I've got a new one for you. Ranges that train crews to bring down small drones with shotguns need something live to shoot at, and what they fly now is scrap after one hit. I want a small quadcopter target that the pilot flies by sight, with no camera and no payload. It'll be shot at with birdshot from the ground, day after day, and it'll fall on grass. The electronics and the battery should come through that and fly again. Whatever does get shot away must be replaceable at the range within five minutes, with hand tools and no soldering. Batteries are swapped between runs, with no tools at all.

It has to move like the real threat: 90 km/h, thrust of three times its own weight for a few seconds, and four minutes on a charge. To fit the carrying cases, keep it inside 320 x 320 mm with the propellers on and 80 mm high, and under 800 g. It flies in dry weather, from 0 to 35 °C. The ranges already own 915 MHz transmitters, and chargers for 22.2 V lithium packs with XT60 and JST XH plugs, so it must work with those.

We expect to sell about 300 a year. It has to be cheap, because it's there to be broken, and the spares have to be cheap too. Remember we're a small drone workshop: we can't pay for moulds at that number, and two people do all the assembly by hand.

The designer's answer:

**What may be shot off, and what may not**

1. **Load cases.** At the 800 g limit, three times the weight is 23.5 N, or 5.9 N a rotor. I rate each rotor at 7.5 N. In a roll, one rotor alone may pull 15 N, and that sizes arms and joints. Shot comes mostly from below and from the side.

2. **A small metal core with four identical arms.** A one-piece flat frame has fewer joints, but one hit on a rotor's support scraps all of it, and its boards and battery lie open. Here an arm is the spare part, and one kind fits all four places. The core is square, so each arm gets a flat face.

3. **127 mm propellers, 113 mm from the centre.** Neighbouring motors stand 160 mm apart, so the span is 160 + 127 = 287 mm. With 102 mm propellers, power rises by 127/102 and 4.4 minutes of hard flying drop to 3.5. With 152 mm ones the span is 312 mm, but the gap between tips falls from 33 to 8 mm. The discs end 11.5 mm outside the core's faces, so a motor plug can be pulled upward past them.

**Where the armour's grams go**

4. **Steel below, aluminium round the sides, laminate on top.** The hatch is 2 mm S355, about 86 g. At 3 mm it would take the aircraft from 750 to 793 g, too near the limit for fuse and steel cover. The tube is 76.2 mm square 6061-T6 with 3.2 mm walls, about 82 g. In steel it would weigh 238 g and take the aircraft from 750 to 906 g. A steel top plate would add about 100 g and also break the limit, so the top is 3 mm laminate.

5. **The battery goes inside.** Slung underneath, it could be larger, but it would be the first thing hit. The bay takes a 53 x 66 x 21.8 mm pack of 950 mAh. One of 13.8 mm and 600 mAh would last only about 3 minutes flown hard. One 2 mm thicker would use up the height limit and leave no room for a steel cover under the plug.

6. **A 1.5 mm steel deck separates pack and boards.** Four tabs catch 1.1 mm under ledges in the tube. The four top screws pull on standoffs in the deck, so they hold deck, boards and top plate together. With the hatch open, all of that stays put.

**Changing a pack with bare hands**

7. **The bottom plate is the hatch.** A toe hooks into an ear of the tube, and two captive thumb screws close it. An O-ring under each head, squeezed from 1 to 0.8 mm, brakes it. The screws run in replaceable steel posts beside the pack, so none points at a cell. Foam holds the pack down and leaves it room to swell by a tenth.

8. **The XT60 plug sits outside, under the hatch.** It is both switch and isolator. Its cap is larger than the window in the steel, so a landing loads the hatch and not the socket.

**An arm that comes off with two screws**

9. **Shape and strength.** The root is 63 x 28 mm and the neck 14.2 x 5.9 mm. At the neck, 15 N x 25 mm over a section modulus of 78 mm³ gives 5 MPa. At the root, 15 x 75 / 17.5 = 64 N, or 32 N a screw, against about 340 N of preload. How much of that stays as the ASA creeps, and the neck's fatigue life, have to be tested.

10. **Material.** ASA in a carbon-fibre-filled grade. Hover turns the rotors about 163 times a second. I estimate the arm's two lowest modes at 120 and 215 Hz, either side of that; an unfilled grade would sway at hover speed. To be tested.

11. **Screws in plastic.** Each passes through a 4.6 mm steel limiter in a 5 mm seat, so the head clamps the plastic but can't crush it. The arm screws end 0.2 mm short of the battery bay, or 0.2 mm inside it once a seat has settled onto its limiter.

**Rotors, boards and wires**

12. **Direct drive, no reducer.** A 2207 motor of 1,800 rpm/V gives 5.3 mN m/A: 0.075 N m at 14 A and 0.15 N m at 28 A. The propeller needs 0.15 N m at 28,000 rpm, so about 0.018 N m at the 9,800 rpm of hover. Two 4 x 9 x 4 bearings carry the shaft.

13. **Two boards.** The speed controller fills the tube between spacers. The flight controller hangs from the top plate on silicone dampers.

14. **Wiring.**
 - Each motor's three leads cross a printed guard on the rim and end in an MR30 plug, so no arm needs soldering.
 - Two ribbons join the boards. They are long enough for the top plate to open like a book, and their slack folds under two covers.
 - The pack's leads pass a grommet in the hatch. A tie stops on it, so a pull on the plug doesn't reach the cells.
 - The 915 MHz dipole snaps under the rear right arm, outside the metal.

**Making 300 without a mould**

- Tube: sawn from extrusion, milled at both ends, drilled, tapped.
- Hatch and deck: laser-cut flat, with no bends.
- Top plate: routed, countersunk, engraved with an arrow at the nose.
- Posts, thumb screws, spacers, stack nuts: turned from bar.
- Arms, guards, covers, battery box: printed solid. The arm lies on its flat top, so its layers run along it.
- Foam, film and rubber: cut from self-adhesive sheet.
- Both boards: FR4, etched, populated and reflowed.
- Bought: motors, propellers, pack, receiver, antenna, connectors, limiters, clinch hardware.

**Order of assembly**

1. Press six limiters into each arm, add the motor, and screw the arms to the tube. Their screws have a dry locking patch, because liquid locker attacks ASA.
2. Snap in the antenna, with its lead laid in its groove before that arm is tight; drop in the guards.
3. Solder sockets and power leads to the speed controller. Build it up with deck, posts, foam and battery box.
4. Push this module in from below, up to the ledges. Plug in the ribbons and fit their covers.
5. Hang the flight controller under the top plate, plug it in, close the plate.
6. Lay in the pack, hook in the hatch, tighten the thumb screws.
7. Fit motor plugs, then propellers, and the power plug last.

**Service.** For an arm: pull the motor plug and undo two screws, with the key passing below the neck. The rear right arm is loosened first, with the soft dipole bent aside for the key, to free the antenna's lead behind its root; then the antenna pulls out downward.

**Check against the brief**

- Size: 287 x 287 mm with propellers, met. Height: 78 mm with the power plug, but not shown with the steel cover, which has 2 mm left.
- Mass: not shown. It is 750 g as modelled, before fuse, steel cover and antenna plug. The 50 g left for them are to be worked out.
- Thrust: met by calculation. 4 x 7.5 N / 7.36 N = 4.1 times the weight for 3 s, then about 2.9. At 800 g it is 30 / 7.85 = 3.8 times, then about 2.7. Near the end of a charge the current limit rolls back, and three times is to be tested.
- 90 km/h: to be tested. At rated torque, held for 3 s, the rotor turns 19,800 rpm, and 0.1 m of pitch makes 119 km/h; at the lasting 20 A it is about 100.
- Four minutes: not shown. In hover, 21.1 Wh x 0.8 / 155 W = 6.5 minutes. Flown hard, at a mean of 1.3 g, it is 6.5 / 1.3^1.5 = 4.4. At 800 g that drops to 4.4 x (750/800)^1.5 = 4.0 minutes, with nothing to spare: to be tested. A steady 100 km/h, at about 17 A, lasts 0.76 Ah / 17 A = 2.7 minutes. If a run's mean current passes 11.4 A, mass or drag must come down.
- 0 to 35 °C: not shown. At 20 A a 600 mAh pack would warm by about 24 K in a charge, and power is cut back from 50 °C. This one warms by 24 x 13.8/21.8 = 15 K, from 35 to 50 °C only as it runs empty; a worn pack, at twice the resistance, would warm by 30 K and be cut back halfway. The resistance at which a pack is retired has to be worked out and tested. Cold starts are to be tested.
- Surviving birdshot and falls: to be tested, with the 2 mm hatch, 1.9 mm pockets and laminate top. What lets shot through must be thickened, within the 800 g.
- Five-minute repair: met without soldering for arms and propellers; the time is to be tested. A new antenna is likely to miss it, because its lead ends at the receiver, under the top plate. The lead needs a coaxial plug outside the core, whose hold in flight is to be tested.
- Battery without tools: met as drawn, by two thumb screws and a plug pulled by hand.
- 22.2 V, XT60, JST XH: met. 915 MHz: the band is met; pairing with the ranges' transmitters is to be tested.
- No moulds: met. Cost, spares included: not costed, and needed before release. Assembly by two people: not shown; the hours for 300 are to be worked out.

**Trade-offs, and what stays open**

- The top is only laminate, and a steep bank shows it to the guns.
- The tube's wall is 1.9 mm thick in the pockets below the deck's ledges, and the deck is open at two corners for wires.
- The antenna is exposed, and a lost link stops the motors. That drops it at 90 km/h or more, as a hit does, so the ground to be kept clear of people has to be worked out. The battery's plug and leads hang below the hatch, where a pellet can cut or short them. A steel cover that comes off by hand must shield them; its grams and height have to be worked out against the 800 g and the 80 mm.
- There is no fuse or pack protection board; current and temperature limits are firmware settings. A full pack, shorted, can give 25.2 V / 34 mΩ = 741 A, and burn: it needs a fuse at its cells, inside the hatch, that carries 20 A for good and 35 A for 3 s.
- The rotors pass through the arm's modes as the throttle moves, the upper one at (215/163)² = 1.7 times the weight. If tests show it shaking there, the neck must be widened, not deepened, so that the lower mode stays below hover speed.
- The pack needs 276 Wh a litre, which narrows the choice of supplier; one must be found before release.
- There are no legs. It stands on the plug's cap and the tube's ear, about 5° off level.

**Not yet in the model below**

- Needed before release: the fuse, the clear ground, the steel cover, the antenna's plug, the costing, a supplier for the pack.

design.py (build123d, millimetres) builds the pieces and their assembly, and ends with product, the parts list, where each made piece names the folder of its shop programs. Its other words: bodies: what moves as one, the first standing still; joins: how the copies of a body hold; joints: a tree, each at 0 in the pose drawn; flexible: thin and springy; cables: drawn only; order: each copy with the way it comes from, and how far; show: about six seconds of the product at work; yearly: how many are made in a year; spec: the ratings, loads, sizes and flows of such a product; turn: leaves its place by turning; drives: what moves each axis; balances: it walks, flies, swims or balances. Part 1 of 2:

FILE: design.py
"""Armoured 5-inch target quadcopter: a square metal core, four printed arms and four direct-drive rotors."""
import math

from build123d import *


# Core: 3 x 3 x 1/8 inch square tube between a laminate top plate and a steel bottom plate. Its faces look along the arms.
CORE, CORE_WALL, CORE_R, CORE_H = 76.2, 3.2, 6, 38
CORE_TURN = 45
PLATE_T, HATCH_T, BOTTOM_R, GRIP_T, GRIP_INSET = 3, 2, 3, 1, 2
NOTCH_W, NOTCH_DEPTH, NOTCH_R = 16, 9, 1.5
ARROW_AT, ARROW_L, ARROW_BARB, ENGRAVE_DEPTH = 38, 7, 1.5, 0.25
SPACER_PITCH, STACK_PITCH = 38, 20
M3_CLEAR, M3_SINK, M2_CLEAR, M2_SINK = 3.4, 6.8, 2.2, 4.6
M3_CORE, M3_RELIEF, M3_RELIEF_L, HEX_BAR, TURNED_CHAMFER = 2.5, 2.3, 1, 5, 0.3
RIM_NOTCH_W, RIM_NOTCH_DEPTH = 44, 4  # seat of an arm's tongues and of the wire guard between them

# Deck: a steel bulkhead between boards and battery. The top screws draw its tabs up against four ledges in the tube
DECK_T, DECK_PLAY, DECK_R, DECK_CUT = 1.5, 0.2, 3, (-29.2, 15)
DECK_TAB_W, LEDGE, LEDGE_W, LEDGE_R = 10, 1.3, 21, 5
STANDOFF_D, STANDOFF_L, SOCKET_POST_L = 4.2, 12, 18  # self-clinching standoffs
SPACER_D, SPACER_BORE, SPACER_CHAMFER = 7, 4.4, 0.3
SPACER_SHORT, POST_SHORT = 0.2, 0.1  # so that the plates always bear on the tube

# The bottom plate is the battery's hatch: its toe hooks into an ear of the tube, and two captive thumb screws draw it onto the rim
POST_PLACES = [(-24.5, -26.5), (-24.5, 30)]
POST_L, POST_STUD_L, POST_MOUTH_L, POST_TAP_L, POST_DRILL_L = 25.5, 3.2, 4.5, 10.5, 12.5  # the mouth houses the thread of a screw that is undone
THUMB_D, THUMB_T, THUMB_L, THUMB_THREAD_L = 12, 2.2, 11, 4
THUMB_COLLAR_D, THUMB_COLLAR_H, LOCK_RING_CORD = 6, 0.8, 1  # when the collar seats, the O-ring round it is squeezed by a fifth and brakes the head
EAR_W, EAR_H, TOE_W, TOE_PLAY = 34, 5, 19, 0.3
EAR_SLOT_R, EAR_SLOT_AT, EAR_SLOT_RUN = 8, 3.5, 11  # a slotting cutter's radius, its distance from the tube's face, and its travel
GROMMET_AT, GROMMET_HOLE, GROMMET_BORE, GROMMET_D, GROMMET_FLANGE, GROMMET_THROAT = (-28.4, 17.5), 9, 6.4, 12, 1.5, 8
TIE_W, TIE_T, TIE_HEAD_L, TIE_HEAD_W, TIE_HEAD_H = 2.5, 1, 5, 4.7, 3.6
GRIP_CUT, GRIP_ROOM = (-17, -11), 1  # the grip pad leaves out the corner that holds plug, grommet and one screw

# Arm: x from the core's face, z from its flat top.
ARM_REACH, ARM_DEPTH, ARM_ROOT_W, ARM_DROP = 75, 28, 63, 1
PAD_R, PAD_T, PAD_BLEND, PAD_RELIEF = 12.2, 5.5, 100, 7
ARM_FLANK = [(0, 32.3), (7, 25.7), (12, 21.6), (22, 15.1), (32, 10.5), (42, 7.8), (50, 7.1), (57, 7.9), (64, 9.8)]  # x, half width
ARM_BELLY = [(0, -ARM_DEPTH), (7, -24.3), (13, -19.3), (19, -15.1), (25, -11.8), (32, -9.1), (40, -7.2), (50, -5.9), (61, -PAD_T)]  # x, z
WINDOW_FROM, WINDOW_TO, WINDOW_W, WINDOW_R = 8.5, 42, 26, 1.8
BELLY_FILLET, WINDOW_FILLET, TOP_CHAMFER, TONGUE_CHAMFER = 1.5, 1, 0.9, 0.6
ARM_SCREWS = [(-7, -17.5), (7, -17.5)]  # y, z; a driver reaches them below the neck
TONGUE_GAP, TONGUE_PLAY = 24, 0.2
SEAT_T = 5  # plastic under each screw's head, printed within 0.25
LIMITER_BORE, LIMITER_D, LIMITER_L, LIMITER_FIT = 3.2, 4.2, 4.6, 0.05  # shorter than the thinnest seat: the head always clamps the plastic, and can't crush it
ARM_FLANGE_D, ARM_COUNTERBORE, PAD_SPOT_D = 6.9, 7.4, 6.2  # each M3 x 8 screw engages 3 mm
STEM_Z, STEM_D, STEM_FROM, STEM_SEAT, STEM_THROAT = -17.6, 3.5, 4, 3.2, 2.6  # the antenna's soft stem snaps into a slot that is open below
STEM_COLLAR_D, STEM_COLLAR_L, STEM_COLLAR_PLAY = 5, 1, 0.2  # a collar on its end lies in a groove, against a pull
COAX_D, COAX_GROOVE, COAX_ENTRY = 1.1, 1.8, (7.2, -2.2)  # its lead runs up a groove in the root's face and under the wire guard

# Motor: 2207 outrunner, z from its mounting face.
MOTOR_PCD, MOTOR_H, MOTOR_SEAT = 16, 31, 16.7
LOBE_W, LOBE_REACH, LOBE_T = 5.6, 11.2, 3
HOOD_AT, HOOD_L, HOOD_W, HOOD_H, HOOD_WALL = 12.8, 1.5, 9.6, 4.9, 1
BELL_FOOT = 5.2
BELL_SIDE = [(13.4, BELL_FOOT), (14, 8), (14.1, 10.5), (13.5, 13.4), (11.6, 15.3), (8.5, 16.2), (5.5, 16.4)]  # radius, z
BELL_INSIDE = [(12.6, 13), (10.8, 14.5), (8, 15), (4.5, 15.1)]
SPOKES, SPOKE_W, VENT_FROM, VENT_TO = 18, 0.8, 5.8, 12.9
SHAFT_D, STUD_D, SHAFT_BORE = 4, 5, 2.4
SLOTS, STATOR_D, STATOR_H, STATOR_Z, STATOR_BORE, YOKE_D = 12, 22, 7, 5.8, 10.6, 13
TOOTH_W, SHOE_T, SLOT_GAP, COIL_T, COIL_FROM, COIL_TO = 1.6, 0.7, 1.3, 1, 7.1, 9.9
POLES, AIR_GAP, MAGNET_T, MAGNET_ARC, FLUX_RING_T = 14, 0.15, 1.3, 21, 0.6
BEARING_D, BEARING_W, BEARING_Z = 9, 4, (1.8, 8.8)  # 684 bearings

# Propeller 5 x 4, three blades. A row: radius, leading edge y and z, trailing edge y and z, thickness.
PROP_D, HUB_D, HUB_H, PROP_BORE, BLADES = 127, 11, 6.5, 5.1, 3
BLADE = [(4, 2.7, 5.3, -2.6, 2, 3.2), (9, 4.7, 6.1, -3.9, 1, 2), (14, 6.5, 7, -4.9, 0.4, 1.6), (19, 7.2, 7.4, -5.2, 0.4, 1.5),
         (24, 7.1, 7.1, -5, 0.6, 1.4), (29, 6.8, 6.5, -4.6, 0.9, 1.3), (34, 6.4, 6, -4.2, 1.2, 1.3), (39, 6, 5.4, -3.8, 1.4, 1.3),
         (44, 5.7, 4.9, -3.4, 1.6, 1.2), (49, 5.3, 4.4, -3.1, 1.8, 1.2), (54, 4.9, 4, -2.8, 1.9, 1.2), (59, 4.5, 3.6, -2.5, 2, 1.2), (64, 4.1, 3.2, -2.2, 2, 1.2)]
CAMBER, HUB_DRAFT, HUB_WAIST = 0.05, 1.5, 3
EDGE_LAND = 0.4
TIP_ROUND = [(56, 5.6), (61.3, 3), (PROP_D / 2, -2)]
PROP_NUT_AF, PROP_NUT_FLANGE, PROP_NUT_H, PROP_NUT_CRIMPS = 8, 10.6, 5.4, 6

# Motor plugs: MR30, three pins at 3.5.
MR30_AT, MR30_W, MR30_T, MR30_PITCH, MR30_PIN, MR30_HOLE = 32, 11.6, 5, 3.5, 1.5, 1.7
MR30_BASE_H, MR30_NOSE_H, MR30_BODY_H, MR30_CAP_H = 3.6, 4.3, 5.1, 5.8
LEAD_D, SLEEVE_FROM, SLEEVE_TO, SLEEVE_W, SLEEVE_T, SLEEVE_Z = 1.7, 32, 62, 7, 3.4, (3.3, 2)
LEAD_BOW = 4  # slack for pulling the plug
GUARD_W, GUARD_H, GUARD_DIP, GUARD_PLAY = 11, 2.6, 1.2, 0.2
GUARD_LIP, GUARD_LIP_W, GUARD_LIP_INSET = 1.2, 2.6, 0.8  # set in from the ear's end, clear of the stack cable's socket

# Boards, in the core's axes
BOARD_T, BOARD_GAP, DAMPER_HOLE, DAMPER_D, DAMPER_FLANGE, DAMPER_SQUEEZE = 1.6, 4.8, 4, 5.5, 1, 0.2
STACK_SLEEVE_D, STACK_NUT_H = 3, 1.6
ESC_SIDE, ESC_R = 68.8, 3
FC_SIDE, FC_R, FC_T = 40, 4, 1  # thin, so that its plugs hang clear of the speed controller's transistors when the top plate is drawn down
POWER_PADS, POWER_HOLE = [(-31.4, -18.2), (-31.4, 18.2)], 3  # plus, minus
USB_AT, USB_W, USB_T, USB_H = (-31.2, 27.5), 8.9, 3.2, 7.5  # upright USB-C socket
PORT_MOUTH, PORT_H, UPRIGHT_PORT_H, PORT_PITCH, SIGNAL_WIRE_D = 2.6, 3, 4.3, 1, 0.6  # JST SH sockets
ESC_STACK_PORT, ESC_SERVICE_PORT, ESC_RADIO_PORT, ESC_SENSOR_PORT = (13.5, -28), (16.6, 28.6), (-13.5, 28), (-31.6, -27)
FC_STACK_PORT, FC_SERVICE_PORT = (16.6, 6.5), (6.5, 16.6)  # in the flight controller's own axes
COVER_FROM, COVER_WALL, COVER_ROOF, COVER_FIT, FOLD_R = 17, 0.9, 0.8, 0.3, 2.1  # a ribbon's slack lies folded under each of two covers
COVER_GATE_H = 3.6  # a quarter of the cover's boss stands clear above the stack cable's plug
RADIO_SIDE, RADIO_T, RADIO_AT, TAPE_T = 12, 4, (-28.2, 28.2), 0.5

# Battery and its box, in the core's axes
PACK_W, PACK_L, PACK_H, PACK_PLAY = 53, 66, 21.8, 0.3
PULL_TAB_W, PULL_TAB_L, PULL_TAB_T = 12, 25, 0.2
SENSOR_AT, SENSOR_L, SENSOR_W, SENSOR_T, SENSOR_WAY, SENSOR_WAY_H = (-3, -22), 25, 3.7, 0.5, 3, 1.25  # film thermistor, and the way of its leads
FOAM_T, LINER_T, LINER_MARGIN = 4, 0.5, 1  # the foam is squeezed to 3.3, and gives a further 2.2 to a pack that swells by a tenth
BOX_WALL, BOX_ROOF, BOX_SKIRT, BOX_PLAY, BOX_R = 1.2, 0.75, 3.5, 0.3, 2.6
BOX_GATES, BOX_GATE_W = (-18.4, 17.5), 9  # for the balance lead and the main leads
XT60_AT, XT60_W, XT60_L, XT60_H, XT60_PITCH, XT60_KEY, XT60_CUP = (-28.4, 0), 8.2, 15.6, 15.5, 7.2, 2.6, 3
XT60_FLANGE_W, XT60_FLANGE_L, XT60_FLANGE_T, XT60_SCREWS, XT60_RECESS = 12, 26, 2.5, 20.5, 0.3
XH_AT, XH_H, XH_T, XH_W, XH_PITCH, XH_POLES, BALANCE_WIRE_D = (-30.4, -23.3), 7.8, 5.7, 19.8, 2.5, 7, 1  # JST XH balance plug
POWER_LEAD_D = 3
POWER_PLUG_W, POWER_PLUG_L, POWER_PLUG_R, POWER_PLUG_DROP = 11.4, 17, 4.5, 7

# Antenna: 915 MHz T dipole.
ANTENNA_AT, ANTENNA_HALF, ANTENNA_DROOP, ANTENNA_WIRE, ANTENNA_TIP_D, ANTENNA_TIP_L, TEE_D, TEE_L = 20, 74, 6.5, 1.4, 3.2, 11, 4.4, 12
ANTENNA_COLLAR_AT, ANTENNA_COLLAR_D = 51, 2

# Rotors: name, bearing of the arm, angle of the first blade, hand (1 is anticlockwise from above).
ROTORS = [("rear right", 135, -11, -1), ("front right", 225, 172, 1), ("front left", 315, 10, -1), ("rear left", 45, 22, 1)]

# Heights over the floor.
Z_BOTTOM = POWER_PLUG_DROP + GRIP_T
Z_CORE = Z_BOTTOM + HATCH_T
Z_TOP = Z_CORE + CORE_H
Z_ARM = Z_TOP - ARM_DROP
STACK_SLEEVE_L = FC_T + 2 * (DAMPER_FLANGE - DAMPER_SQUEEZE)
Z_FC = Z_TOP - (STACK_SLEEVE_L + FC_T) / 2
Z_ESC = Z_FC - BOARD_GAP - BOARD_T
Z_PLUG = Z_ESC + BOARD_T + MR30_BASE_H
Z_DECK = Z_CORE + POST_SHORT + POST_L
Z_LEDGE = Z_DECK + DECK_T
Z_PACK = Z_CORE + LINER_T
Z_SOCKET = Z_BOTTOM + XT60_RECESS
Z_FLANGE = Z_LEDGE - SOCKET_POST_L - XT60_FLANGE_T
SPACER_L, BOARD_SPACER_L = Z_TOP - SPACER_SHORT - Z_ESC - BOARD_T, Z_ESC - Z_LEDGE
COVER_H = SPACER_L
BOX_H = Z_DECK - Z_CORE - 2 * BOX_PLAY
CORE_INSIDE = CORE - 2 * CORE_WALL
BOX_SIDE = CORE_INSIDE - 2 * BOX_PLAY
PACK_X = (BOX_SIDE - PACK_W) / 2 - BOX_WALL - PACK_PLAY
ON_BASE = (Align.CENTER, Align.CENTER, Align.MIN)
UNDER = (Align.CENTER, Align.CENTER, Align.MAX)
FROM_X = (Align.MIN, Align.CENTER)


def spacer_places():
    return GridLocations(SPACER_PITCH, SPACER_PITCH, 2, 2)


def stack_places():
    """The 20 x 20 stack pattern lies square to the flight direction, so its screws stand on the arms' axes."""
    return PolarLocations(STACK_PITCH / math.sqrt(2), 4)


def socket_post_places():
    return Locations([(XT60_AT[0], XT60_AT[1] + side * XT60_SCREWS / 2) for side in (-1, 1)])


def clinch_holes():
    return [*spacer_places(), *Locations(POST_PLACES), *socket_post_places()]


def keyed_outline(width, length, key):
    """Section of a plug that fits one way only: two corners of one end are cut off."""
    with BuildSketch() as outline:
        Rectangle(width, length)
        chamfer(outline.vertices().group_by(Axis.Y)[-1], key)
        fillet(outline.vertices(), 0.6)
    return outline.sketch


def make_core_tube():
    with BuildPart() as tube:
        with BuildSketch() as section:
            RectangleRounded(CORE, CORE, CORE_R)
            RectangleRounded(CORE_INSIDE, CORE_INSIDE, CORE_R - CORE_WALL, mode=Mode.SUBTRACT)
        extrude(amount=CORE_H)
        with BuildSketch():
            add(section.sketch)
            Rectangle(CORE, EAR_W, align=FROM_X, mode=Mode.INTERSECT)
        extrude(amount=-EAR_H)
        with BuildSketch():
            with Locations((CORE / 2 + EAR_SLOT_AT, 0)):
                SlotCenterToCenter(EAR_SLOT_RUN, 2 * EAR_SLOT_R, rotation=90)
        extrude(amount=-HATCH_T - TOE_PLAY, mode=Mode.SUBTRACT)
        with BuildSketch():
            with GridLocations(SPACER_PITCH, 0, 2, 1):
                RectangleRounded(LEDGE_W, CORE_INSIDE + 2 * LEDGE, LEDGE_R)
        extrude(amount=Z_LEDGE - Z_CORE, mode=Mode.SUBTRACT)
        with BuildSketch(Plane.XY.offset(CORE_H)):
            with PolarLocations(CORE / 2, 4):
                Rectangle(4 * CORE_WALL, RIM_NOTCH_W)
        extrude(amount=-RIM_NOTCH_DEPTH, mode=Mode.SUBTRACT)
        for wall in (Plane.YZ, Plane.XZ):
            with BuildSketch(wall):
                with Locations([(y, CORE_H - ARM_DROP + z) for y, z in ARM_SCREWS]):
                    Circle(3 / 2)
            extrude(amount=CORE, both=True, mode=Mode.SUBTRACT)
    return tube.part


def top_plate_blank():
    with BuildSketch() as blank:
        RectangleRounded(CORE, CORE, CORE_R)
        with PolarLocations(CORE / 2, 4):
            RectangleRounded(2 * NOTCH_DEPTH, NOTCH_W, NOTCH_R, mode=Mode.SUBTRACT)
    return blank.sketch


def arrow_strokes():
    """The engraved arrow that tells the pilot which corner is the nose."""
    tail, tip = (-r / math.sqrt(2) for r in (ARROW_AT, ARROW_AT + ARROW_L))
    return [((x, y), (tip, tip)) for x, y in ((tail, tail), (tip + ARROW_BARB, tip), (tip, tip + ARROW_BARB))]


def make_top_plate():
    with BuildPart() as plate:
        extrude(top_plate_blank(), amount=PLATE_T)
        with Locations((0, 0, PLATE_T)):
            with spacer_places():
                CounterSinkHole(M3_CLEAR / 2, M3_SINK / 2, counter_sink_angle=90)
            with stack_places():
                CounterSinkHole(M2_CLEAR / 2, M2_SINK / 2, counter_sink_angle=90)
        for start, end in arrow_strokes():
            with BuildSketch(Plane.XY.offset(PLATE_T)):
                SlotCenterPoint((Vector(start) + Vector(end)) / 2, end, 2 * ENGRAVE_DEPTH)
            extrude(amount=-0.9 * ENGRAVE_DEPTH, taper=45, mode=Mode.SUBTRACT)
    return plate.part


def deck_blank():
    """Two corners are cut away for the power leads and the USB socket"""
    side = CORE_INSIDE - 2 * DECK_PLAY
    with BuildSketch() as blank:
        Rectangle(side, side)
        with Locations([(DECK_CUT[0] - side / 2, way * (DECK_CUT[1] + side / 2)) for way in (-1, 1)]):
            Rectangle(side, side, mode=Mode.SUBTRACT)
        fillet([v for v in blank.vertices() if v.X > 0], DECK_R)
        fillet([v for v in blank.vertices() if v.X < 0], DECK_T)
        with GridLocations(SPACER_PITCH, 0, 2, 1):
            RectangleRounded(DECK_TAB_W, side + 2 * LEDGE, DECK_T / 2)
    return blank.sketch


def make_deck():
    with BuildPart() as deck:
        extrude(deck_blank(), amount=DECK_T)
        with Locations(clinch_holes()):
            Hole(STANDOFF_D / 2)
    return deck.part


def grommet_seat():
    """A keyhole, open at the hatch's edge: the grommet on the battery's leads is pressed in sideways, past the throat"""
    with BuildSketch() as seat:
        with Locations(GROMMET_AT):
            Circle(GROMMET_HOLE / 2)
            Rectangle(CORE / 2, GROMMET_THROAT, rotation=180, align=FROM_X)
        with Locations((-CORE / 2, GROMMET_AT[1])):
            RegularPolygon(GROMMET_THROAT / 2 + 1, 4)
    return seat.sketch


def bottom_plate_blank():
    """The window passes the power socket but not the plug's cap, which bears on the steel in a landing"""
    with BuildSketch() as blank:
        RectangleRounded(CORE, CORE, BOTTOM_R)
        with Locations((CORE / 2, 0)):
            RectangleRounded(2 * (CORE_WALL + TOE_PLAY), EAR_W + 2 * TOE_PLAY, TOE_PLAY, mode=Mode.SUBTRACT)
        RectangleRounded(CORE / 2, TOE_W, 1, align=FROM_X)
        add(grommet_seat(), mode=Mode.SUBTRACT)
        with Locations(XT60_AT):
            add(keyed_outline(XT60_W + 2 * BOX_PLAY, XT60_L + 2 * BOX_PLAY, XT60_KEY), mode=Mode.SUBTRACT)
    return blank.sketch


def make_bottom_plate():
    """Its two holes are tapped M3: each thumb screw is wound through once, and then hangs there by its waist"""
    with BuildPart() as plate:
        extrude(bottom_plate_blank(), amount=HATCH_T)
        with Locations(POST_PLACES):
            Hole(3 / 2)
    return plate.part


def make_bottom_screw():
    """A captive thumb screw with a knurled rim; z = 0 where its collar seats on the hatch"""
    with BuildPart() as screw:
        with Locations((0, 0, -THUMB_COLLAR_H)):
            Cylinder(THUMB_D / 2, THUMB_T, align=UNDER)
        chamfer(screw.edges().filter_by(GeomType.CIRCLE), TURNED_CHAMFER)
        Cylinder(THUMB_COLLAR_D / 2, THUMB_COLLAR_H, align=UNDER)
        Cylinder(M3_RELIEF / 2, THUMB_L, align=ON_BASE)
        with Locations((0, 0, THUMB_L)):
            Cylinder(3 / 2, THUMB_THREAD_L, align=UNDER)
        chamfer(screw.faces().sort_by(Axis.Z)[-1].edges(), TURNED_CHAMFER)
    return screw.part


def make_hatch_post():
    """Screwed into a clinch nut of the deck, so that a worn one is changed through the hatch; z = 0 at its mouth"""
    with BuildPart() as post:
        with BuildSketch():
            RegularPolygon(HEX_BAR / 2, 6, major_radius=False)
        extrude(amount=POST_L)
        Cylinder(M3_RELIEF / 2, POST_L + M3_RELIEF_L, align=ON_BASE)
        with Locations((0, 0, POST_L + M3_RELIEF_L)):
            Cylinder(3 / 2, POST_STUD_L - M3_RELIEF_L, align=ON_BASE)
        chamfer(post.faces().sort_by(Axis.Z)[-1].edges(), TURNED_CHAMFER)
        with Locations(Rot(180, 0, 0)):
            CounterSinkHole(M3_CLEAR / 2, M3_CLEAR / 2 + TURNED_CHAMFER, POST_MOUTH_L, counter_sink_angle=90)
            Hole(3 / 2, POST_TAP_L)
            Hole(M3_CORE / 2, POST_DRILL_L)
    return post.part


def grip_pad_blank():
    with BuildSketch() as blank:
        RectangleRounded(CORE - 2 * GRIP_INSET, CORE - 2 * GRIP_INSET, BOTTOM_R)
        with Locations((CORE / 2, 0)):
            RectangleRounded(2 * (CORE_WALL + GRIP_INSET), EAR_W + 2 * GRIP_INSET, 1, mode=Mode.SUBTRACT)
        with Locations(GRIP_CUT):
            RectangleRounded(CORE, CORE, BOTTOM_R, align=(Align.MAX, Align.MIN), mode=Mode.SUBTRACT)
        with Locations(POST_PLACES[0]):
            Circle(THUMB_D / 2 + GRIP_ROOM, mode=Mode.SUBTRACT)
    return blank.sketch


def make_grip_pad():
    with BuildPart() as pad:
        extrude(grip_pad_blank(), amount=GRIP_T)
    return pad.part


def pack_outline(margin=0):
    with BuildSketch() as blank:
        RectangleRounded(PACK_W + 2 * margin, PACK_L + 2 * margin, 1.5)
    return blank.sketch


def make_liner():
    """A film on the hatch: it insulates the pack, and passes its heat on to the steel"""
    with BuildPart() as liner:
        extrude(pack_outline(LINER_MARGIN), amount=LINER_T)
    return liner.part


def battery_pad_blank():
    """Notched for the leads of the thermistor, which it presses on the pack"""
    with BuildSketch() as blank:
        add(pack_outline())
        with Locations((SENSOR_AT[0] - SENSOR_L / 2 - PACK_X, SENSOR_AT[1])):
            RectangleRounded(PACK_W, SENSOR_WAY, 1, rotation=180, align=FROM_X, mode=Mode.SUBTRACT)
    return blank.sketch


def make_battery_pad():
    with BuildPart() as pad:
        extrude(battery_pad_blank(), amount=FOAM_T)
    return pad.part


def spacer_of(length):
    """Two of these clamp the speed controller on each of the deck's four standoffs"""
    with BuildPart() as spacer:
        Cylinder(SPACER_D / 2, length, align=ON_BASE)
        chamfer(spacer.edges().sort_by(Axis.Z)[-1], SPACER_CHAMFER)
        with Locations((0, 0, length)):
            CounterSinkHole(SPACER_BORE / 2, SPACER_BORE / 2 + SPACER_CHAMFER, counter_sink_angle=90)
    return spacer.part


def make_spacer():
    return spacer_of(SPACER_L)


def make_board_spacer():
    return spacer_of(BOARD_SPACER_L)


def make_stack_nut():
    """Its sleeve passes through the damper and is drawn tight against the top plate: screw and nut are a rigid post, and the sleeve sets the damper's squeeze"""
    with BuildPart() as nut:
        with BuildSketch():
            RegularPolygon(HEX_BAR / 2, 6, major_radius=False)
        extrude(amount=-STACK_NUT_H)
        Cylinder(STACK_SLEEVE_D / 2, STACK_SLEEVE_L, align=ON_BASE)
        Hole(2 / 2)
    return nut.part


def make_cable_cover():
    """Slips over a spacer and fills the tube's corner. Its roof keeps a ribbon's folds off spacer and rim while the top plate is shut"""
    corner = (Align.MIN, Align.MIN)
    with BuildPart() as cover:
        for inset, height, mode in ((0, COVER_H, Mode.ADD), (COVER_WALL, COVER_H - COVER_ROOF, Mode.SUBTRACT)):
            with BuildSketch():
                RectangleRounded(BOX_SIDE - 2 * inset, BOX_SIDE - 2 * inset, BOX_R - inset)
                with Locations((COVER_FROM, COVER_FROM)):
                    Rectangle(CORE, CORE, align=corner, mode=Mode.INTERSECT)
            extrude(amount=height, mode=mode)
        with Locations((SPACER_PITCH / 2, SPACER_PITCH / 2)):
            Cylinder((SPACER_D + COVER_FIT) / 2 + COVER_WALL, COVER_H, align=ON_BASE)
            Hole((SPACER_D + COVER_FIT) / 2)
            Box(SPACER_D, SPACER_D, COVER_GATE_H, align=(Align.MIN, Align.MAX, Align.MIN), mode=Mode.SUBTRACT)
    return cover.part


def make_arm():
    blend = Vector(ARM_REACH, 0) + Vector(PAD_R, 0).rotate(Axis.Z, PAD_BLEND)
    nose = ARM_REACH + PAD_R
    with BuildPart() as arm:
        with BuildSketch():
            with BuildLine():
                flank = Spline(*ARM_FLANK, blend, tangents=[(1, -1), Vector(1, 0).rotate(Axis.Z, PAD_BLEND - 90)])
                mirror(flank, Plane.XZ)
                ThreePointArc(blend, (nose, 0), (blend.X, -blend.Y))
                Line(ARM_FLANK[0], (0, -ARM_FLANK[0][1]))
            make_face()
        extrude(amount=-ARM_DEPTH - 1)
        with BuildSketch(Plane.XZ):
            with BuildLine():
                Spline(*ARM_BELLY, tangents=[(1, 0.15), (1, 0)])
                Polyline(ARM_BELLY[-1], (nose + 1, -PAD_T), (nose + 1, -2 * ARM_DEPTH), (0, -2 * ARM_DEPTH), ARM_BELLY[0])
            make_face()
        extrude(amount=CORE, both=True, mode=Mode.SUBTRACT)
        rim = [edge for edge in arm.edges() if edge.center().X > 1]
        fillet([edge for edge in rim if max((edge @ 0).Z, (edge @ 1).Z) < -1], BELLY_FILLET)
        with BuildSketch() as window:
            Polygon((WINDOW_FROM, -WINDOW_W / 2), (WINDOW_TO, 0), (WINDOW_FROM, WINDOW_W / 2), align=None)
            fillet(window.vertices(), WINDOW_R)
        extrude(amount=-ARM_DEPTH, mode=Mode.SUBTRACT)
        fillet([edge for edge in arm.edges(Select.LAST) if max((edge @ 0).Z, (edge @ 1).Z) < -1], WINDOW_FILLET)
        chamfer([edge for edge in arm.faces().sort_by(Axis.Z)[-1].edges() if edge.center().X > 1], TOP_CHAMFER)
        Box(3 * nose, ARM_ROOT_W, 3 * ARM_DEPTH, mode=Mode.INTERSECT)
        with BuildSketch() as tongues:
            Rectangle(CORE_WALL - TONGUE_PLAY, RIM_NOTCH_W - 2 * TONGUE_PLAY, align=(Align.MAX, Align.CENTER))
            Rectangle(4 * CORE_WALL, TONGUE_GAP, mode=Mode.SUBTRACT)
            chamfer(tongues.vertices().group_by(Axis.X)[0], TONGUE_CHAMFER)
        extrude(amount=ARM_DROP + TONGUE_PLAY - RIM_NOTCH_DEPTH)
        with Locations((ARM_REACH, 0)):
            Hole(PAD_RELIEF / 2)
            with PolarLocations(MOTOR_PCD / 2, 4, start_angle=45):
                Hole((LIMITER_D - LIMITER_FIT) / 2)
                with Locations((0, 0, -SEAT_T)):
                    Cylinder(PAD_SPOT_D / 2, PAD_T, align=UNDER, mode=Mode.SUBTRACT)
        for d, start in ((LIMITER_D - LIMITER_FIT, 0), (ARM_COUNTERBORE, SEAT_T)):
            with BuildSketch(Plane.YZ.offset(start)):
                with Locations(ARM_SCREWS):
                    Circle(d / 2)
            extrude(amount=WINDOW_FROM + 1 - start, mode=Mode.SUBTRACT)
        with BuildSketch(Plane.YZ):
            with Locations((0, STEM_Z)):
                Circle(STEM_SEAT / 2)
                Trapezoid(STEM_THROAT + 2, ARM_DEPTH + STEM_Z + 1, 85, align=(Align.CENTER, Align.MAX))
        extrude(amount=WINDOW_FROM + 1, mode=Mode.SUBTRACT)
        with BuildSketch(Plane.YZ.offset(STEM_FROM - STEM_COLLAR_PLAY)):
            SlotCenterPoint((0, -ARM_DEPTH), (0, STEM_Z), STEM_COLLAR_D + 2 * STEM_COLLAR_PLAY)
        extrude(amount=STEM_COLLAR_L + 2 * STEM_COLLAR_PLAY, mode=Mode.SUBTRACT)
        with BuildSketch(Plane.YZ):
            SlotCenterPoint((Vector(0, STEM_Z) + Vector(COAX_ENTRY)) / 2, COAX_ENTRY, COAX_GROOVE)
        extrude(amount=STEM_FROM, mode=Mode.SUBTRACT)
    return arm.part


def blade_line(row, share, side):
    """A point of a blade's section, at a share of the chord from the leading edge: side 1 on its back, -1 on its face, 0 between."""
    _, lead_y, lead_z, trail_y, trail_z, thickness = row
    chord = math.hypot(lead_y - trail_y, lead_z - trail_z)
    belly = math.sin(math.pi * share ** 0.75)
    upright = thickness * chord / (lead_y - trail_y)
    z = lead_z + (trail_z - lead_z) * share + CAMBER * chord * belly + side * (EDGE_LAND + (upright - EDGE_LAND) * (1 - (1 - belly) ** 2)) / 2
    return lead_y + (trail_y - lead_y) * share, z


def make_blade():
    shares = [k / 6 for k in range(7)]
    with BuildPart() as blade:
        for row in BLADE:
            back, face = ([blade_line(row, share, side) for share in shares] for side in (1, -1))
            with BuildSketch(Plane.YZ.offset(row[0])):
                with BuildLine():
                    Spline(*back)
                    Line(back[-1], face[-1])
                    Spline(*face[::-1])
                    Line(face[0], back[0])
                make_face()
        loft()
        with BuildSketch():
            with BuildLine():
                Spline(*TIP_ROUND)
                Polyline(TIP_ROUND[-1], (PROP_D / 2, -HUB_D), (PROP_D, -HUB_D), (PROP_D, HUB_D), (TIP_ROUND[0][0], HUB_D), TIP_ROUND[0])
            make_face()
        extrude(amount=HUB_H, mode=Mode.SUBTRACT)
    return blade.part


def make_propeller_ccw():
    blade = make_blade()
    with BuildPart() as propeller:
        for height in (-HUB_WAIST, HUB_H - HUB_WAIST):
            with BuildSketch(Plane.XY.offset(HUB_WAIST)):
                Circle(HUB_D / 2)
            extrude(amount=height, taper=HUB_DRAFT)
        with PolarLocations(0, BLADES):
            add(blade)
        Hole(PROP_BORE / 2)
    return propeller.part


def make_propeller_cw():
    blades = make_propeller_ccw()
    with BuildPart() as propeller:
        add(blades)
        mirror(about=Plane.XZ, mode=Mode.REPLACE)
    return propeller.part


def make_wire_guard():
    """Lifts the motor's leads over the tube's rim. Its ears lie in the rim's notch, under the top plate, and their lips hook behind the wall."""
    ear, half, face = TONGUE_GAP / 2 - GUARD_PLAY, GUARD_W / 2, (CORE_WALL - GUARD_PLAY) / 2
    foot, crest = RIM_NOTCH_DEPTH - GUARD_PLAY / 2, RIM_NOTCH_DEPTH + GUARD_H
    root = -face - GUARD_PLAY
    with BuildPart() as guard:
        with BuildSketch(Plane.YZ):
            with BuildLine():
                Polyline((0, 0), (ear, 0), (ear, foot), (half, foot), (half, crest), (half - 1, crest), (half - 2.5, crest - GUARD_DIP), (0, crest - GUARD_DIP))
                mirror(about=Plane.YZ)
            make_face()
            with Locations((COAX_ENTRY[0], 0)):
                RectangleRounded(COAX_GROOVE, 2 * COAX_GROOVE, 0.6, mode=Mode.SUBTRACT)
        extrude(amount=face, both=True)
        with BuildSketch([Plane.XZ.offset(side * (ear - GUARD_LIP_INSET - GUARD_LIP_W / 2)) for side in (-1, 1)]):
            Polygon((0, 0), (0, foot), (root - 1.5 * GUARD_LIP, foot), (root - 1.5 * GUARD_LIP, -GUARD_LIP), (root - GUARD_LIP, -GUARD_LIP), (root, 0), align=None)
        extrude(amount=GUARD_LIP_W / 2, both=True)
    return guard.part


def make_battery_box():
    """A frame under the deck, z = 0 at its top. It keeps pack and balance plug off the metal, and roofs the power socket, whose flange holds it up"""
    room_w, room_l = PACK_W + 2 * PACK_PLAY, PACK_L + 2 * PACK_PLAY
    divider = PACK_X - room_w / 2 - BOX_WALL
    well_end = POWER_PADS[0][1] - POWER_LEAD_D
    with BuildPart() as box:
        with BuildSketch():
            RectangleRounded(BOX_SIDE, BOX_SIDE, BOX_R)
            with Locations((PACK_X, 0)):
                RectangleRounded(room_w, room_l, BOX_R - BOX_WALL, mode=Mode.SUBTRACT)
            with Locations((divider, 0)):
                RectangleRounded(divider + BOX_SIDE / 2 - BOX_WALL, BOX_SIDE - 2 * BOX_WALL, BOX_PLAY, rotation=180, align=FROM_X, mode=Mode.SUBTRACT)
            with Locations((divider, well_end)):
                Rectangle(CORE, CORE, align=(Align.MAX, Align.MIN), mode=Mode.SUBTRACT)
        extrude(amount=-BOX_H)
        with BuildSketch():
            with Locations((divider, XT60_AT[1])):
                Rectangle(divider + BOX_SIDE / 2, 2 * DECK_CUT[1] - 1, rotation=180, align=FROM_X)
            with socket_post_places():
                Circle(STANDOFF_D / 2 + BOX_PLAY, mode=Mode.SUBTRACT)
        extrude(amount=-BOX_ROOF)
        with BuildSketch():
            with Locations([(divider, at.position.Y) for at in socket_post_places()]):
                Rectangle(divider - XT60_AT[0] - STANDOFF_D / 2 - 2 * BOX_PLAY, STANDOFF_D, rotation=180, align=FROM_X)
        extrude(amount=Z_FLANGE + XT60_FLANGE_T - Z_DECK)
        with Locations([(divider, y, -BOX_SKIRT) for y in BOX_GATES]):
            Box(4 * BOX_WALL, BOX_GATE_W, BOX_H, align=UNDER, mode=Mode.SUBTRACT)
        with Locations((divider, SENSOR_AT[1])):
            Box(4 * BOX_WALL, SENSOR_WAY, SENSOR_WAY_H, align=UNDER, mode=Mode.SUBTRACT)
    return box.part


def motor_pin_places():
    return [(Rot(0, 0, turn) * Pos(MR30_AT, k * MR30_PITCH)).position for turn in range(0, 360, 90) for k in (-1, 0, 1)]


def esc_blank():
    with BuildSketch() as blank:
        RectangleRounded(ESC_SIDE, ESC_SIDE, ESC_R)
    return blank.sketch


def make_speed_controller():
    """Each side carries one motor's bridge and socket"""
    with BuildPart() as board:
        extrude(esc_blank(), amount=BOARD_T)
        with spacer_places():
            Hole(SPACER_BORE / 2)
        with Locations(motor_pin_places()):
            Hole(MR30_HOLE / 2)
        with Locations(POWER_PADS):
            Hole(POWER_HOLE / 2)
    return board.part


def fc_blank():
    with BuildSketch() as blank:
        RectangleRounded(FC_SIDE, FC_SIDE, FC_R)
    return blank.sketch


def make_flight_controller():
    with BuildPart() as board:
        extrude(fc_blank(), amount=FC_T)
        with GridLocations(STACK_PITCH, STACK_PITCH, 2, 2):
            Hole(DAMPER_HOLE / 2)
    return board.part


# The bought motor, part by part.

def make_ring(bore, outside, height):
    with BuildPart() as ring:
        Cylinder(outside / 2, height, align=ON_BASE)
        Hole(bore / 2)
    return ring.part


def make_motor_base():
    """Four lobes at 45 degrees to the arm, a tongue and a hood round the leads, and the tube for bearings and stator."""
    with BuildPart() as base:
        with BuildSketch():
            for turn in (45, -45):
                SlotOverall(2 * LOBE_REACH, LOBE_W, rotation=turn)
            Circle(YOKE_D / 2)
        extrude(amount=LOBE_T)
        chamfer(base.faces().sort_by(Axis.Z)[-1].edges(), 0.3)
        with BuildSketch():
            Rectangle(HOOD_AT, LOBE_W, rotation=180, align=FROM_X)
        extrude(amount=HOOD_WALL)
        with BuildSketch(Plane.YZ.offset(-HOOD_AT)) as hood:
            Trapezoid(HOOD_W, HOOD_H, 80, align=(Align.CENTER, Align.MIN))
            fillet(hood.vertices().group_by(Axis.Y)[-1], HOOD_WALL)
            with Locations((0, HOOD_H / 2)):
                SlotOverall(SLEEVE_W - 0.4, HOOD_H - 2 * HOOD_WALL, mode=Mode.SUBTRACT)
        extrude(amount=HOOD_L)
        Cylinder(STATOR_BORE / 2 + 0.6, STATOR_Z, align=ON_BASE)
        Cylinder(STATOR_BORE / 2, STATOR_Z + STATOR_H, align=ON_BASE)
        Hole(BEARING_D / 2 - 0.6)
        with Locations((0, 0, BEARING_Z[0] + BEARING_W)):
            Cylinder(BEARING_D / 2, 2 * BEARING_W, align=UNDER, mode=Mode.SUBTRACT)
        with Locations((0, 0, BEARING_Z[1])):
            Cylinder(BEARING_D / 2, BEARING_W, align=ON_BASE, mode=Mode.SUBTRACT)
        with PolarLocations(MOTOR_PCD / 2, 4, start_angle=45):
            Hole(3 / 2)
    return base.part


def make_motor_stator():
    with BuildPart() as stator:
        with BuildSketch():
            Circle(STATOR_D / 2)
            Circle(STATOR_D / 2 - SHOE_T, mode=Mode.SUBTRACT)
            with PolarLocations(STATOR_D / 2, SLOTS, start_angle=180 / SLOTS):
                Rectangle(3 * SHOE_T, SLOT_GAP, mode=Mode.SUBTRACT)
            with PolarLocations(0, SLOTS):
                Rectangle((STATOR_D - SHOE_T) / 2, TOOTH_W, align=FROM_X)
            Circle(YOKE_D / 2)
            Circle(STATOR_BORE / 2, mode=Mode.SUBTRACT)
        extrude(amount=STATOR_H)
    return stator.part


def make_motor_winding():
    """Twelve coils, and the ring of cross-overs that links them below."""
    with BuildPart() as coil:
        with BuildSketch(Plane.YZ.offset(COIL_FROM)):
            with Locations((0, STATOR_H / 2)):
                RectangleRounded(TOOTH_W + 2 * COIL_T, STATOR_H + 2.4 * COIL_T, COIL_T * 1.4)
                Rectangle(TOOTH_W, STATOR_H, mode=Mode.SUBTRACT)
        extrude(amount=COIL_TO - COIL_FROM)
    with BuildPart() as winding:
        with PolarLocations(0, SLOTS):
            add(coil.part)
        with BuildSketch(Plane.XY.offset(-COIL_T / 2)):
            Circle(COIL_FROM + COIL_T)
            Circle(YOKE_D / 2, mode=Mode.SUBTRACT)
        extrude(amount=-COIL_T)
    return winding.part


def make_motor_bell():
    seat = STATOR_D / 2 + AIR_GAP + MAGNET_T + FLUX_RING_T
    hub_foot = BEARING_Z[1] + BEARING_W
    with BuildPart() as bell:
        with BuildSketch(Plane.XZ):
            with BuildLine():
                Spline(*BELL_SIDE)
                Polyline(BELL_SIDE[-1], (HUB_D / 2, MOTOR_SEAT), (STUD_D / 2, MOTOR_SEAT), (STUD_D / 2, hub_foot + 1), (3.6, hub_foot + 1), BELL_INSIDE[-1])
                Spline(*BELL_INSIDE)
                Polyline(BELL_INSIDE[0], (seat, BELL_INSIDE[0][1]), (seat, BELL_FOOT), BELL_SIDE[0])
            make_face()
        revolve(axis=Axis.Z)
        with BuildSketch(Plane.XY.offset(hub_foot)) as vents:
            Circle(VENT_TO)
            Circle(VENT_FROM, mode=Mode.SUBTRACT)
            with PolarLocations(0, SPOKES):
                Rectangle(VENT_TO + 1, SPOKE_W, align=FROM_X, mode=Mode.SUBTRACT)
            fillet([v for v in vents.vertices() if math.hypot(v.X, v.Y) > VENT_FROM + 1], 1.1)
        extrude(amount=HUB_H, mode=Mode.SUBTRACT)
    return bell.part


def make_motor_magnet():
    with BuildPart() as magnet:
        with BuildSketch(Plane.XZ):
            with Locations((STATOR_D / 2 + AIR_GAP, 0)):
                Rectangle(MAGNET_T, STATOR_H, align=Align.MIN)
        revolve(axis=Axis.Z, revolution_arc=MAGNET_ARC)
    return magnet.part


def make_motor_shaft():
    with BuildPart() as shaft:
        with Locations((0, 0, BEARING_Z[0])):
            Cylinder(SHAFT_D / 2, MOTOR_SEAT, align=ON_BASE)
        with Locations((0, 0, MOTOR_H)):
            Cylinder(STUD_D / 2, MOTOR_H - BEARING_Z[1] - BEARING_W, align=UNDER)
        chamfer(shaft.edges().sort_by(Axis.Z)[-1], 0.5)
        with Locations((0, 0, MOTOR_H)):
            Hole(SHAFT_BORE / 2, MOTOR_H - MOTOR_SEAT)
        with Locations(Pos(0, 0, BEARING_Z[0]) * Rot(180, 0, 0)):
            Hole(2.5 / 2, 5)
    return shaft.part


# Other bought parts.

def make_cap_screw(d, length, head_d, head_h, key):
    with BuildPart() as screw:
        Cylinder(head_d / 2, head_h, align=ON_BASE)
        Cylinder(d / 2, length, align=UNDER)
        rims = screw.edges().filter_by(GeomType.CIRCLE).sort_by(Axis.Z)
        chamfer([rims[0], rims[-1]], d / 10)
        with BuildSketch(Plane.XY.offset(head_h)):
            RegularPolygon(key / 2, 6, major_radius=False)
        extrude(amount=-0.55 * head_h, mode=Mode.SUBTRACT)
    return screw.part


def make_flange_screw():
    """ISO 7380-2, M3 x 8."""
    with BuildPart() as screw:
        with BuildSketch(Plane.XZ):
            with BuildLine():
                Polyline((1.3, 1.65), (0, 1.65), (0, -8), (1.2, -8), (1.5, -7.7), (1.5, 0), (ARM_FLANGE_D / 2, 0), (ARM_FLANGE_D / 2, 0.6), (2.6, 0.6))
                RadiusArc((2.6, 0.6), (1.3, 1.65), -3)
            make_face()
        revolve(axis=Axis.Z)
        with BuildSketch(Plane.XY.offset(1.65)):
            RegularPolygon(2 / 2, 6, major_radius=False)
        extrude(amount=-1.1, mode=Mode.SUBTRACT)
    return screw.part


def make_countersunk_screw(d, length, key):
    head_r = 1.12 * d
    with BuildPart() as screw:
        Cone(d / 2, head_r, head_r - d / 2, align=UNDER)
        Cylinder(d / 2, length, align=UNDER)
        chamfer(screw.edges().sort_by(Axis.Z)[0], d / 10)
        with BuildSketch():
            RegularPolygon(key / 2, 6, major_radius=False)
        extrude(amount=-0.44 * d, mode=Mode.SUBTRACT)
    return screw.part


def make_post_nut():
    """Self-clinching nut M3."""
    with BuildPart() as nut:
        Cylinder(6.3 / 2, 1.5, align=ON_BASE)
        Cylinder(STANDOFF_D / 2, 0.9, align=UNDER)
        Hole(3 / 2)
    return nut.part


def make_lock_ring():
    with BuildPart() as ring:
        Torus((THUMB_COLLAR_D + LOCK_RING_CORD) / 2, LOCK_RING_CORD / 2)
    return ring.part


def make_slot_lining():
    """A closed grommet whose groove grips the hatch. It stays on the battery's leads; in the shut hatch, the tube's wall stands behind its upper flange."""
    with BuildPart() as grommet:
        with Locations((0, 0, -GROMMET_FLANGE / 2), (0, 0, HATCH_T + GROMMET_FLANGE / 2)):
            Cylinder(GROMMET_D / 2, GROMMET_FLANGE)
        fillet(grommet.edges().filter_by(GeomType.CIRCLE), GROMMET_FLANGE / 3)
        Cylinder(GROMMET_HOLE / 2, HATCH_T, align=ON_BASE)
        Hole(GROMMET_BORE / 2)
    return grommet.part

def make_lead_tie():
    """Drawn tight round both of the battery's leads. It stops on the grommet, so that a pull on the plug goes into the hatch and not into the cells."""
    with BuildPart() as tie:
        with BuildSketch(Plane.XY.offset(TIE_HEAD_W / 2)):
            SlotCenterToCenter(POWER_LEAD_D, POWER_LEAD_D + 2 * TIE_T, rotation=90)
            SlotCenterToCenter(POWER_LEAD_D, POWER_LEAD_D, rotation=90, mode=Mode.SUBTRACT)
        extrude(amount=TIE_W / 2, both=True)
        with BuildSketch():
            with Locations((-POWER_LEAD_D / 2 - TIE_T / 2, 0)):
                RectangleRounded(TIE_HEAD_H, TIE_HEAD_L, TIE_T / 2, rotation=180, align=FROM_X)
        extrude(amount=TIE_HEAD_W)
    return tie.part


def make_propeller_nut():
    with BuildPart() as nut:
        with BuildSketch():
            RegularPolygon(PROP_NUT_AF / 2, 6, major_radius=False)
        extrude(amount=PROP_NUT_H - 1.2)
        Cone(PROP_NUT_AF / 2 + PROP_NUT_H - 1.2, PROP_NUT_AF / 2, PROP_NUT_H - 1.2, align=ON_BASE, mode=Mode.INTERSECT)
        Cylinder(PROP_NUT_AF / 2 - 0.2, PROP_NUT_H, align=ON_BASE)
        fillet(nut.edges().sort_by(Axis.Z)[-1], 0.8)
        with Locations((0, 0, PROP_NUT_H)):
            with PolarLocations(PROP_NUT_AF / 2, PROP_NUT_CRIMPS):
                Box(1.6, 0.8, 0.9, align=UNDER, mode=Mode.SUBTRACT)
        Cylinder(PROP_NUT_FLANGE / 2, 1, align=ON_BASE)
        Hole(STUD_D / 2)
    return nut.part


def make_damper():
    """Its flanges are drawn unsqueezed."""
    with BuildPart() as damper:
        Cylinder(DAMPER_D / 2, DAMPER_FLANGE, align=UNDER)
        Cylinder(DAMPER_HOLE / 2, FC_T, align=ON_BASE)
        with Locations((0, 0, FC_T)):
            Cylinder(DAMPER_D / 2, DAMPER_FLANGE, align=ON_BASE)
        Hole(STACK_SLEEVE_D / 2)
    return damper.part


def make_motor_socket():
    with BuildPart() as socket:
        with BuildSketch():
            RectangleRounded(MR30_T, MR30_W, 1.6)
        extrude(amount=MR30_BASE_H)
        with BuildSketch(Plane.XY.offset(MR30_BASE_H)):
            add(keyed_outline(MR30_T - 1.4, MR30_W - 1.4, 1))
        extrude(amount=MR30_NOSE_H)
        with GridLocations(0, MR30_PITCH, 1, 3):
            Cylinder(MR30_PIN / 2, BOARD_T + 1, align=UNDER)
            with Locations((0, 0, MR30_BASE_H + MR30_NOSE_H)):
                Hole(2 / 2, MR30_NOSE_H)
    return socket.part


def make_motor_plug():
    with BuildPart() as plug:
        with BuildSketch():
            RectangleRounded(MR30_T, MR30_W, 1.6)
        extrude(amount=MR30_BODY_H)
        with BuildSketch():
            add(keyed_outline(MR30_T - 1.4, MR30_W - 1.4, 1))
        extrude(amount=MR30_NOSE_H, mode=Mode.SUBTRACT)
        with Locations((0, 0, MR30_NOSE_H)):
            with GridLocations(0, MR30_PITCH, 1, 3):
                Cylinder(2 / 2, MR30_NOSE_H - 0.5, align=UNDER)
    return plug.part


def make_motor_plug_cap():
    with BuildPart() as cap:
        with BuildSketch():
            RectangleRounded(MR30_T, MR30_W, 1.6)
        extrude(amount=MR30_CAP_H, taper=3)
        fillet(cap.faces().sort_by(Axis.Z)[-1].edges(), 0.4)
        with BuildSketch(Plane.YZ.offset(-MR30_T / 2)):
            with Locations([(0, z) for z in (1.3, 2.7, 4.1)]):
                Polygon((-3, 0.7), (0, 0), (3, 0.7), (3, 1.2), (0, 0.5), (-3, 1.2), align=None)
        extrude(amount=0.5, mode=Mode.SUBTRACT)
        with GridLocations(0, MR30_PITCH, 1, 3):
            Hole(LEAD_D / 2 + 0.3)
    return cap.part


def make_lead_sleeve():
    with BuildPart() as sleeve:
        for wall, mode in ((0, Mode.ADD), (0.6, Mode.SUBTRACT)):
            for x, z in zip((SLEEVE_FROM, SLEEVE_TO), SLEEVE_Z):
                with BuildSketch(Plane.YZ.offset(x)):
                    with Locations((0, z)):
                        SlotOverall(SLEEVE_W - 2 * wall, SLEEVE_T - 2 * wall)
            loft(mode=mode)
    return sleeve.part


def make_usb_socket():
    """USB-C, mouth down."""
    with BuildPart() as socket:
        with BuildSketch():
            SlotOverall(USB_W, USB_T, rotation=90)
        extrude(amount=-USB_H)
        with BuildSketch(Plane.XY.offset(-USB_H)):
            SlotOverall(8.34, 2.56, rotation=90)
            Rectangle(0.7, 6.7, mode=Mode.SUBTRACT)
        extrude(amount=6.2, mode=Mode.SUBTRACT)
    return socket.part


def make_block(width, length, height, edge):
    with BuildPart() as block:
        Box(width, length, height, align=ON_BASE)
        if edge:
            fillet(block.edges(), edge)
    return block.part


def make_battery():
    """Its pull tab lies folded flat on the face toward the hatch."""
    with BuildPart() as pack:
        add(make_block(PACK_W, PACK_L, PACK_H, 1.5))
        with Locations((2 - PACK_W / 2, 0)):
            Box(PULL_TAB_L + 1, PULL_TAB_W + 2, 2 * PULL_TAB_T, align=(*FROM_X, Align.MIN), mode=Mode.SUBTRACT)
            Box(PULL_TAB_L, PULL_TAB_W, PULL_TAB_T, align=(*FROM_X, Align.MIN))
    return pack.part


def make_power_socket():
    """XT60 with a flange for two screws; its mouth opens at z = 0."""
    with BuildPart() as socket:
        with BuildSketch():
            add(keyed_outline(XT60_W, XT60_L, XT60_KEY))
        extrude(amount=XT60_H)
        with BuildSketch(Plane.XY.offset(Z_FLANGE - Z_SOCKET)):
            RectangleRounded(XT60_FLANGE_W, XT60_FLANGE_L, 2.5)
            with GridLocations(0, XT60_SCREWS, 1, 2):
                Circle(2.7 / 2, mode=Mode.SUBTRACT)
        extrude(amount=XT60_FLANGE_T)
        with BuildSketch():
            add(keyed_outline(XT60_W - 1.6, XT60_L - 1.6, XT60_KEY - 0.5))
        extrude(amount=XT60_H / 2 + 0.5, mode=Mode.SUBTRACT)
        with Locations((0, 0, 1)):
            with GridLocations(0, XT60_PITCH, 1, 2):
                Cylinder(3.5 / 2, XT60_H + XT60_CUP - 1, align=ON_BASE)
    return socket.part


def make_power_plug():
    """XT60 plug in a ribbed right-angle cap."""
    with BuildPart() as plug:
        with BuildSketch():
            RectangleRounded(POWER_PLUG_W, POWER_PLUG_L, POWER_PLUG_R)
            with GridLocations(2, POWER_PLUG_L, 2, 2):
                Circle(0.4, mode=Mode.SUBTRACT)
            with GridLocations(POWER_PLUG_W, 2.2, 2, 4):
                Circle(0.4, mode=Mode.SUBTRACT)
        extrude(amount=-Z_BOTTOM)
        with BuildSketch():
            add(keyed_outline(XT60_W - 1.6, XT60_L - 1.6, XT60_KEY - 0.5))
            with GridLocations(0, XT60_PITCH, 1, 2):
                Circle(3.5 / 2, mode=Mode.SUBTRACT)
        extrude(amount=XT60_H / 2)
    return plug.part


def make_balance_plug():
    """Stands on its mouth, with its wires upward."""
    with BuildPart() as plug:
        Box(XH_T, XH_W, XH_H, align=ON_BASE)
        with GridLocations(0, XH_PITCH, 1, XH_POLES):
            Box(1, 1, XH_H / 2, align=ON_BASE, mode=Mode.SUBTRACT)
    return plug.part


def make_antenna():
    """x along the stem from the core's face; both halves of the dipole droop a little."""
    with BuildPart() as half:
        with Locations((0, 0, ANTENNA_HALF)):
            Cylinder(ANTENNA_TIP_D / 2, ANTENNA_TIP_L, align=UNDER)
        fillet(half.edges().filter_by(GeomType.CIRCLE), 0.8)
        Cylinder(ANTENNA_WIRE / 2, ANTENNA_HALF - 1, align=ON_BASE)
        with Locations((0, 0, ANTENNA_COLLAR_AT)):
            Cylinder(ANTENNA_COLLAR_D / 2, 1)
    with BuildPart() as antenna:
        with BuildSketch(Plane.YZ.offset(STEM_FROM)):
            Circle(STEM_D / 2)
        extrude(amount=ANTENNA_AT - STEM_FROM)
        with BuildSketch(Plane.YZ.offset(STEM_FROM)):
            Circle(STEM_COLLAR_D / 2)
        extrude(amount=STEM_COLLAR_L)
        with Locations((ANTENNA_AT, 0, 0)):
            Cylinder(TEE_D / 2, TEE_L, rotation=(90, 0, 0))
            with Locations([Rot(side * (90 + ANTENNA_DROOP), 0, 0) for side in (1, -1)]):
                add(half.part)
    return antenna.part


# Where things stand.
IN_CORE = Rot(0, 0, CORE_TURN)
FLIP = Rot(180, 0, 0)
SIDES = [Rot(0, 0, bearing) for _, bearing, _, _ in ROTORS]
ARMS = [side * Pos(CORE / 2, 0, Z_ARM) for side in SIDES]
MOTORS = [arm * Pos(ARM_REACH, 0, 0) for arm in ARMS]
BELLS = [Pos(motor.position) * Rot(0, 0, rotor[2]) for motor, rotor in zip(MOTORS, ROTORS)]
SPACERS = [IN_CORE * place for place in spacer_places()]
STACK = [IN_CORE * place for place in stack_places()]
POSTS = [IN_CORE * Pos(at) for at in POST_PLACES]
SOCKET_POSTS = [IN_CORE * place for place in socket_post_places()]
ARM_HOLES = [arm * Pos(0, y, z) * Rot(0, 90, 0) for arm in ARMS for y, z in ARM_SCREWS]
MOTOR_HOLES = [motor * hole * FLIP for motor in MOTORS for hole in PolarLocations(MOTOR_PCD / 2, 4, 45)]
MAGNET_R = STATOR_D / 2 + AIR_GAP + MAGNET_T

if __name__ == "__main__":
    arm, guard, sleeve, damper = make_arm(), make_wire_guard(), make_lead_sleeve(), make_damper()
    spacer, board_spacer, limiter = make_spacer(), make_board_spacer(), make_ring(LIMITER_BORE, LIMITER_D, LIMITER_L)
    standoff, socket_post, cover = make_ring(3, STANDOFF_D, STANDOFF_L), make_ring(2.5, STANDOFF_D, SOCKET_POST_L), make_cable_cover()
    post, post_nut, thumb_screw, lock_ring = make_hatch_post(), make_post_nut(), make_bottom_screw(), make_lock_ring()
    base, stator, winding, bell, magnet, shaft = make_motor_base(), make_motor_stator(), make_motor_winding(), make_motor_bell(), make_motor_magnet(), make_motor_shaft()
    flux_ring = make_ring(2 * MAGNET_R, 2 * (MAGNET_R + FLUX_RING_T), BELL_INSIDE[0][1] - BELL_FOOT)
    outer_ring, inner_ring = make_ring(5.7, BEARING_D, BEARING_W), make_ring(SHAFT_D, 5.6, BEARING_W)
    end_screw, socket_screw = make_cap_screw(2.5, 4, 5.5, 1.4, 1.5), make_cap_screw(2.5, 8, 4.5, 2.5, 2)
    ccw, cw, propeller_nut = make_propeller_ccw(), make_propeller_cw(), make_propeller_nut()
    cap_screw, plate_screw, stack_screw = make_cap_screw(3, 8, 5.5, 3, 2.5), make_countersunk_screw(3, 10, 2), make_countersunk_screw(2, 8, 1.3)
    flange_screw, stack_nut = make_flange_screw(), make_stack_nut()
    socket, plug, plug_cap = make_motor_socket(), make_motor_plug(), make_motor_plug_cap()
    assembly = Compound(children=[
        IN_CORE * Pos(0, 0, Z_CORE) * make_core_tube(),  # Core tube-1
        IN_CORE * Pos(0, 0, Z_TOP) * make_top_plate(),  # Top plate-1
        IN_CORE * Pos(0, 0, Z_DECK) * make_deck(),  # Deck-1
        IN_CORE * Pos(0, 0, Z_BOTTOM) * make_bottom_plate(),  # Bottom plate-1
        IN_CORE * Pos(0, 0, Z_BOTTOM - GRIP_T) * make_grip_pad(),  # Grip pad-1
        IN_CORE * Pos(*GROMMET_AT, Z_BOTTOM) * make_slot_lining(),  # Slot lining-1
        IN_CORE * Pos(*GROMMET_AT, Z_CORE + GROMMET_FLANGE) * make_lead_tie(),  # Lead tie-1
        IN_CORE * Pos(PACK_X, 0, Z_CORE) * make_liner(),  # Liner-1
        *[at * Pos(0, 0, Z_DECK) * standoff for at in SPACERS],  # Standoff
        *[at * Pos(0, 0, Z_LEDGE) * post_nut for at in POSTS],  # Post nut
        *[at * Pos(0, 0, Z_DECK - POST_L) * post for at in POSTS],  # Hatch post
        *[at * Pos(0, 0, Z_LEDGE) * FLIP * socket_post for at in SOCKET_POSTS],  # Socket post
        *[at * Pos(0, 0, Z_LEDGE) * board_spacer for at in SPACERS],  # Board spacer
        *[at * Pos(0, 0, Z_ESC + BOARD_T) * spacer for at in SPACERS],  # Spacer
        *[IN_CORE * Rot(0, 0, turn) * Pos(0, 0, Z_ESC + BOARD_T) * cover for turn in (0, -90)],  # Cable cover
        *[at * Pos(0, 0, Z_TOP + PLATE_T - 0.04) * plate_screw for at in SPACERS],  # Top screw
        *[at * Pos(0, 0, Z_BOTTOM) * thumb_screw for at in POSTS],  # Bottom screw
        *[at * Pos(0, 0, Z_BOTTOM - THUMB_COLLAR_H / 2) * lock_ring for at in POSTS],  # Lock ring
        *[at * arm for at in ARMS],  # Arm
        *[at * limiter for at in ARM_HOLES + MOTOR_HOLES],  # Limiter
        *[at * Pos(0, 0, SEAT_T) * flange_screw for at in ARM_HOLES],  # Arm screw
        *[at * Pos((CORE - CORE_WALL) / 2, 0, Z_TOP - RIM_NOTCH_DEPTH) * guard for at in SIDES],  # Wire guard
        *[at * base for at in MOTORS],  # Motor base
        *[at * Pos(0, 0, STATOR_Z) * stator for at in MOTORS],  # Motor stator
        *[at * Pos(0, 0, STATOR_Z) * winding for at in MOTORS],  # Motor winding
        *[at * Pos(0, 0, z) * outer_ring for at in MOTORS for z in BEARING_Z],  # Motor bearing outer ring
        *[at * Pos(0, 0, z) * inner_ring for at in BELLS for z in BEARING_Z],  # Motor bearing inner ring
        *[at * shaft for at in BELLS],  # Motor shaft
        *[at * Pos(0, 0, BEARING_Z[0]) * FLIP * end_screw for at in BELLS],  # Motor end screw
        *[at * bell for at in BELLS],  # Motor bell
        *[at * Pos(0, 0, BELL_FOOT) * flux_ring for at in BELLS],  # Motor flux ring
        *[at * Pos(0, 0, STATOR_Z) * pole * magnet for at in BELLS for pole in PolarLocations(0, POLES)],  # Motor magnet
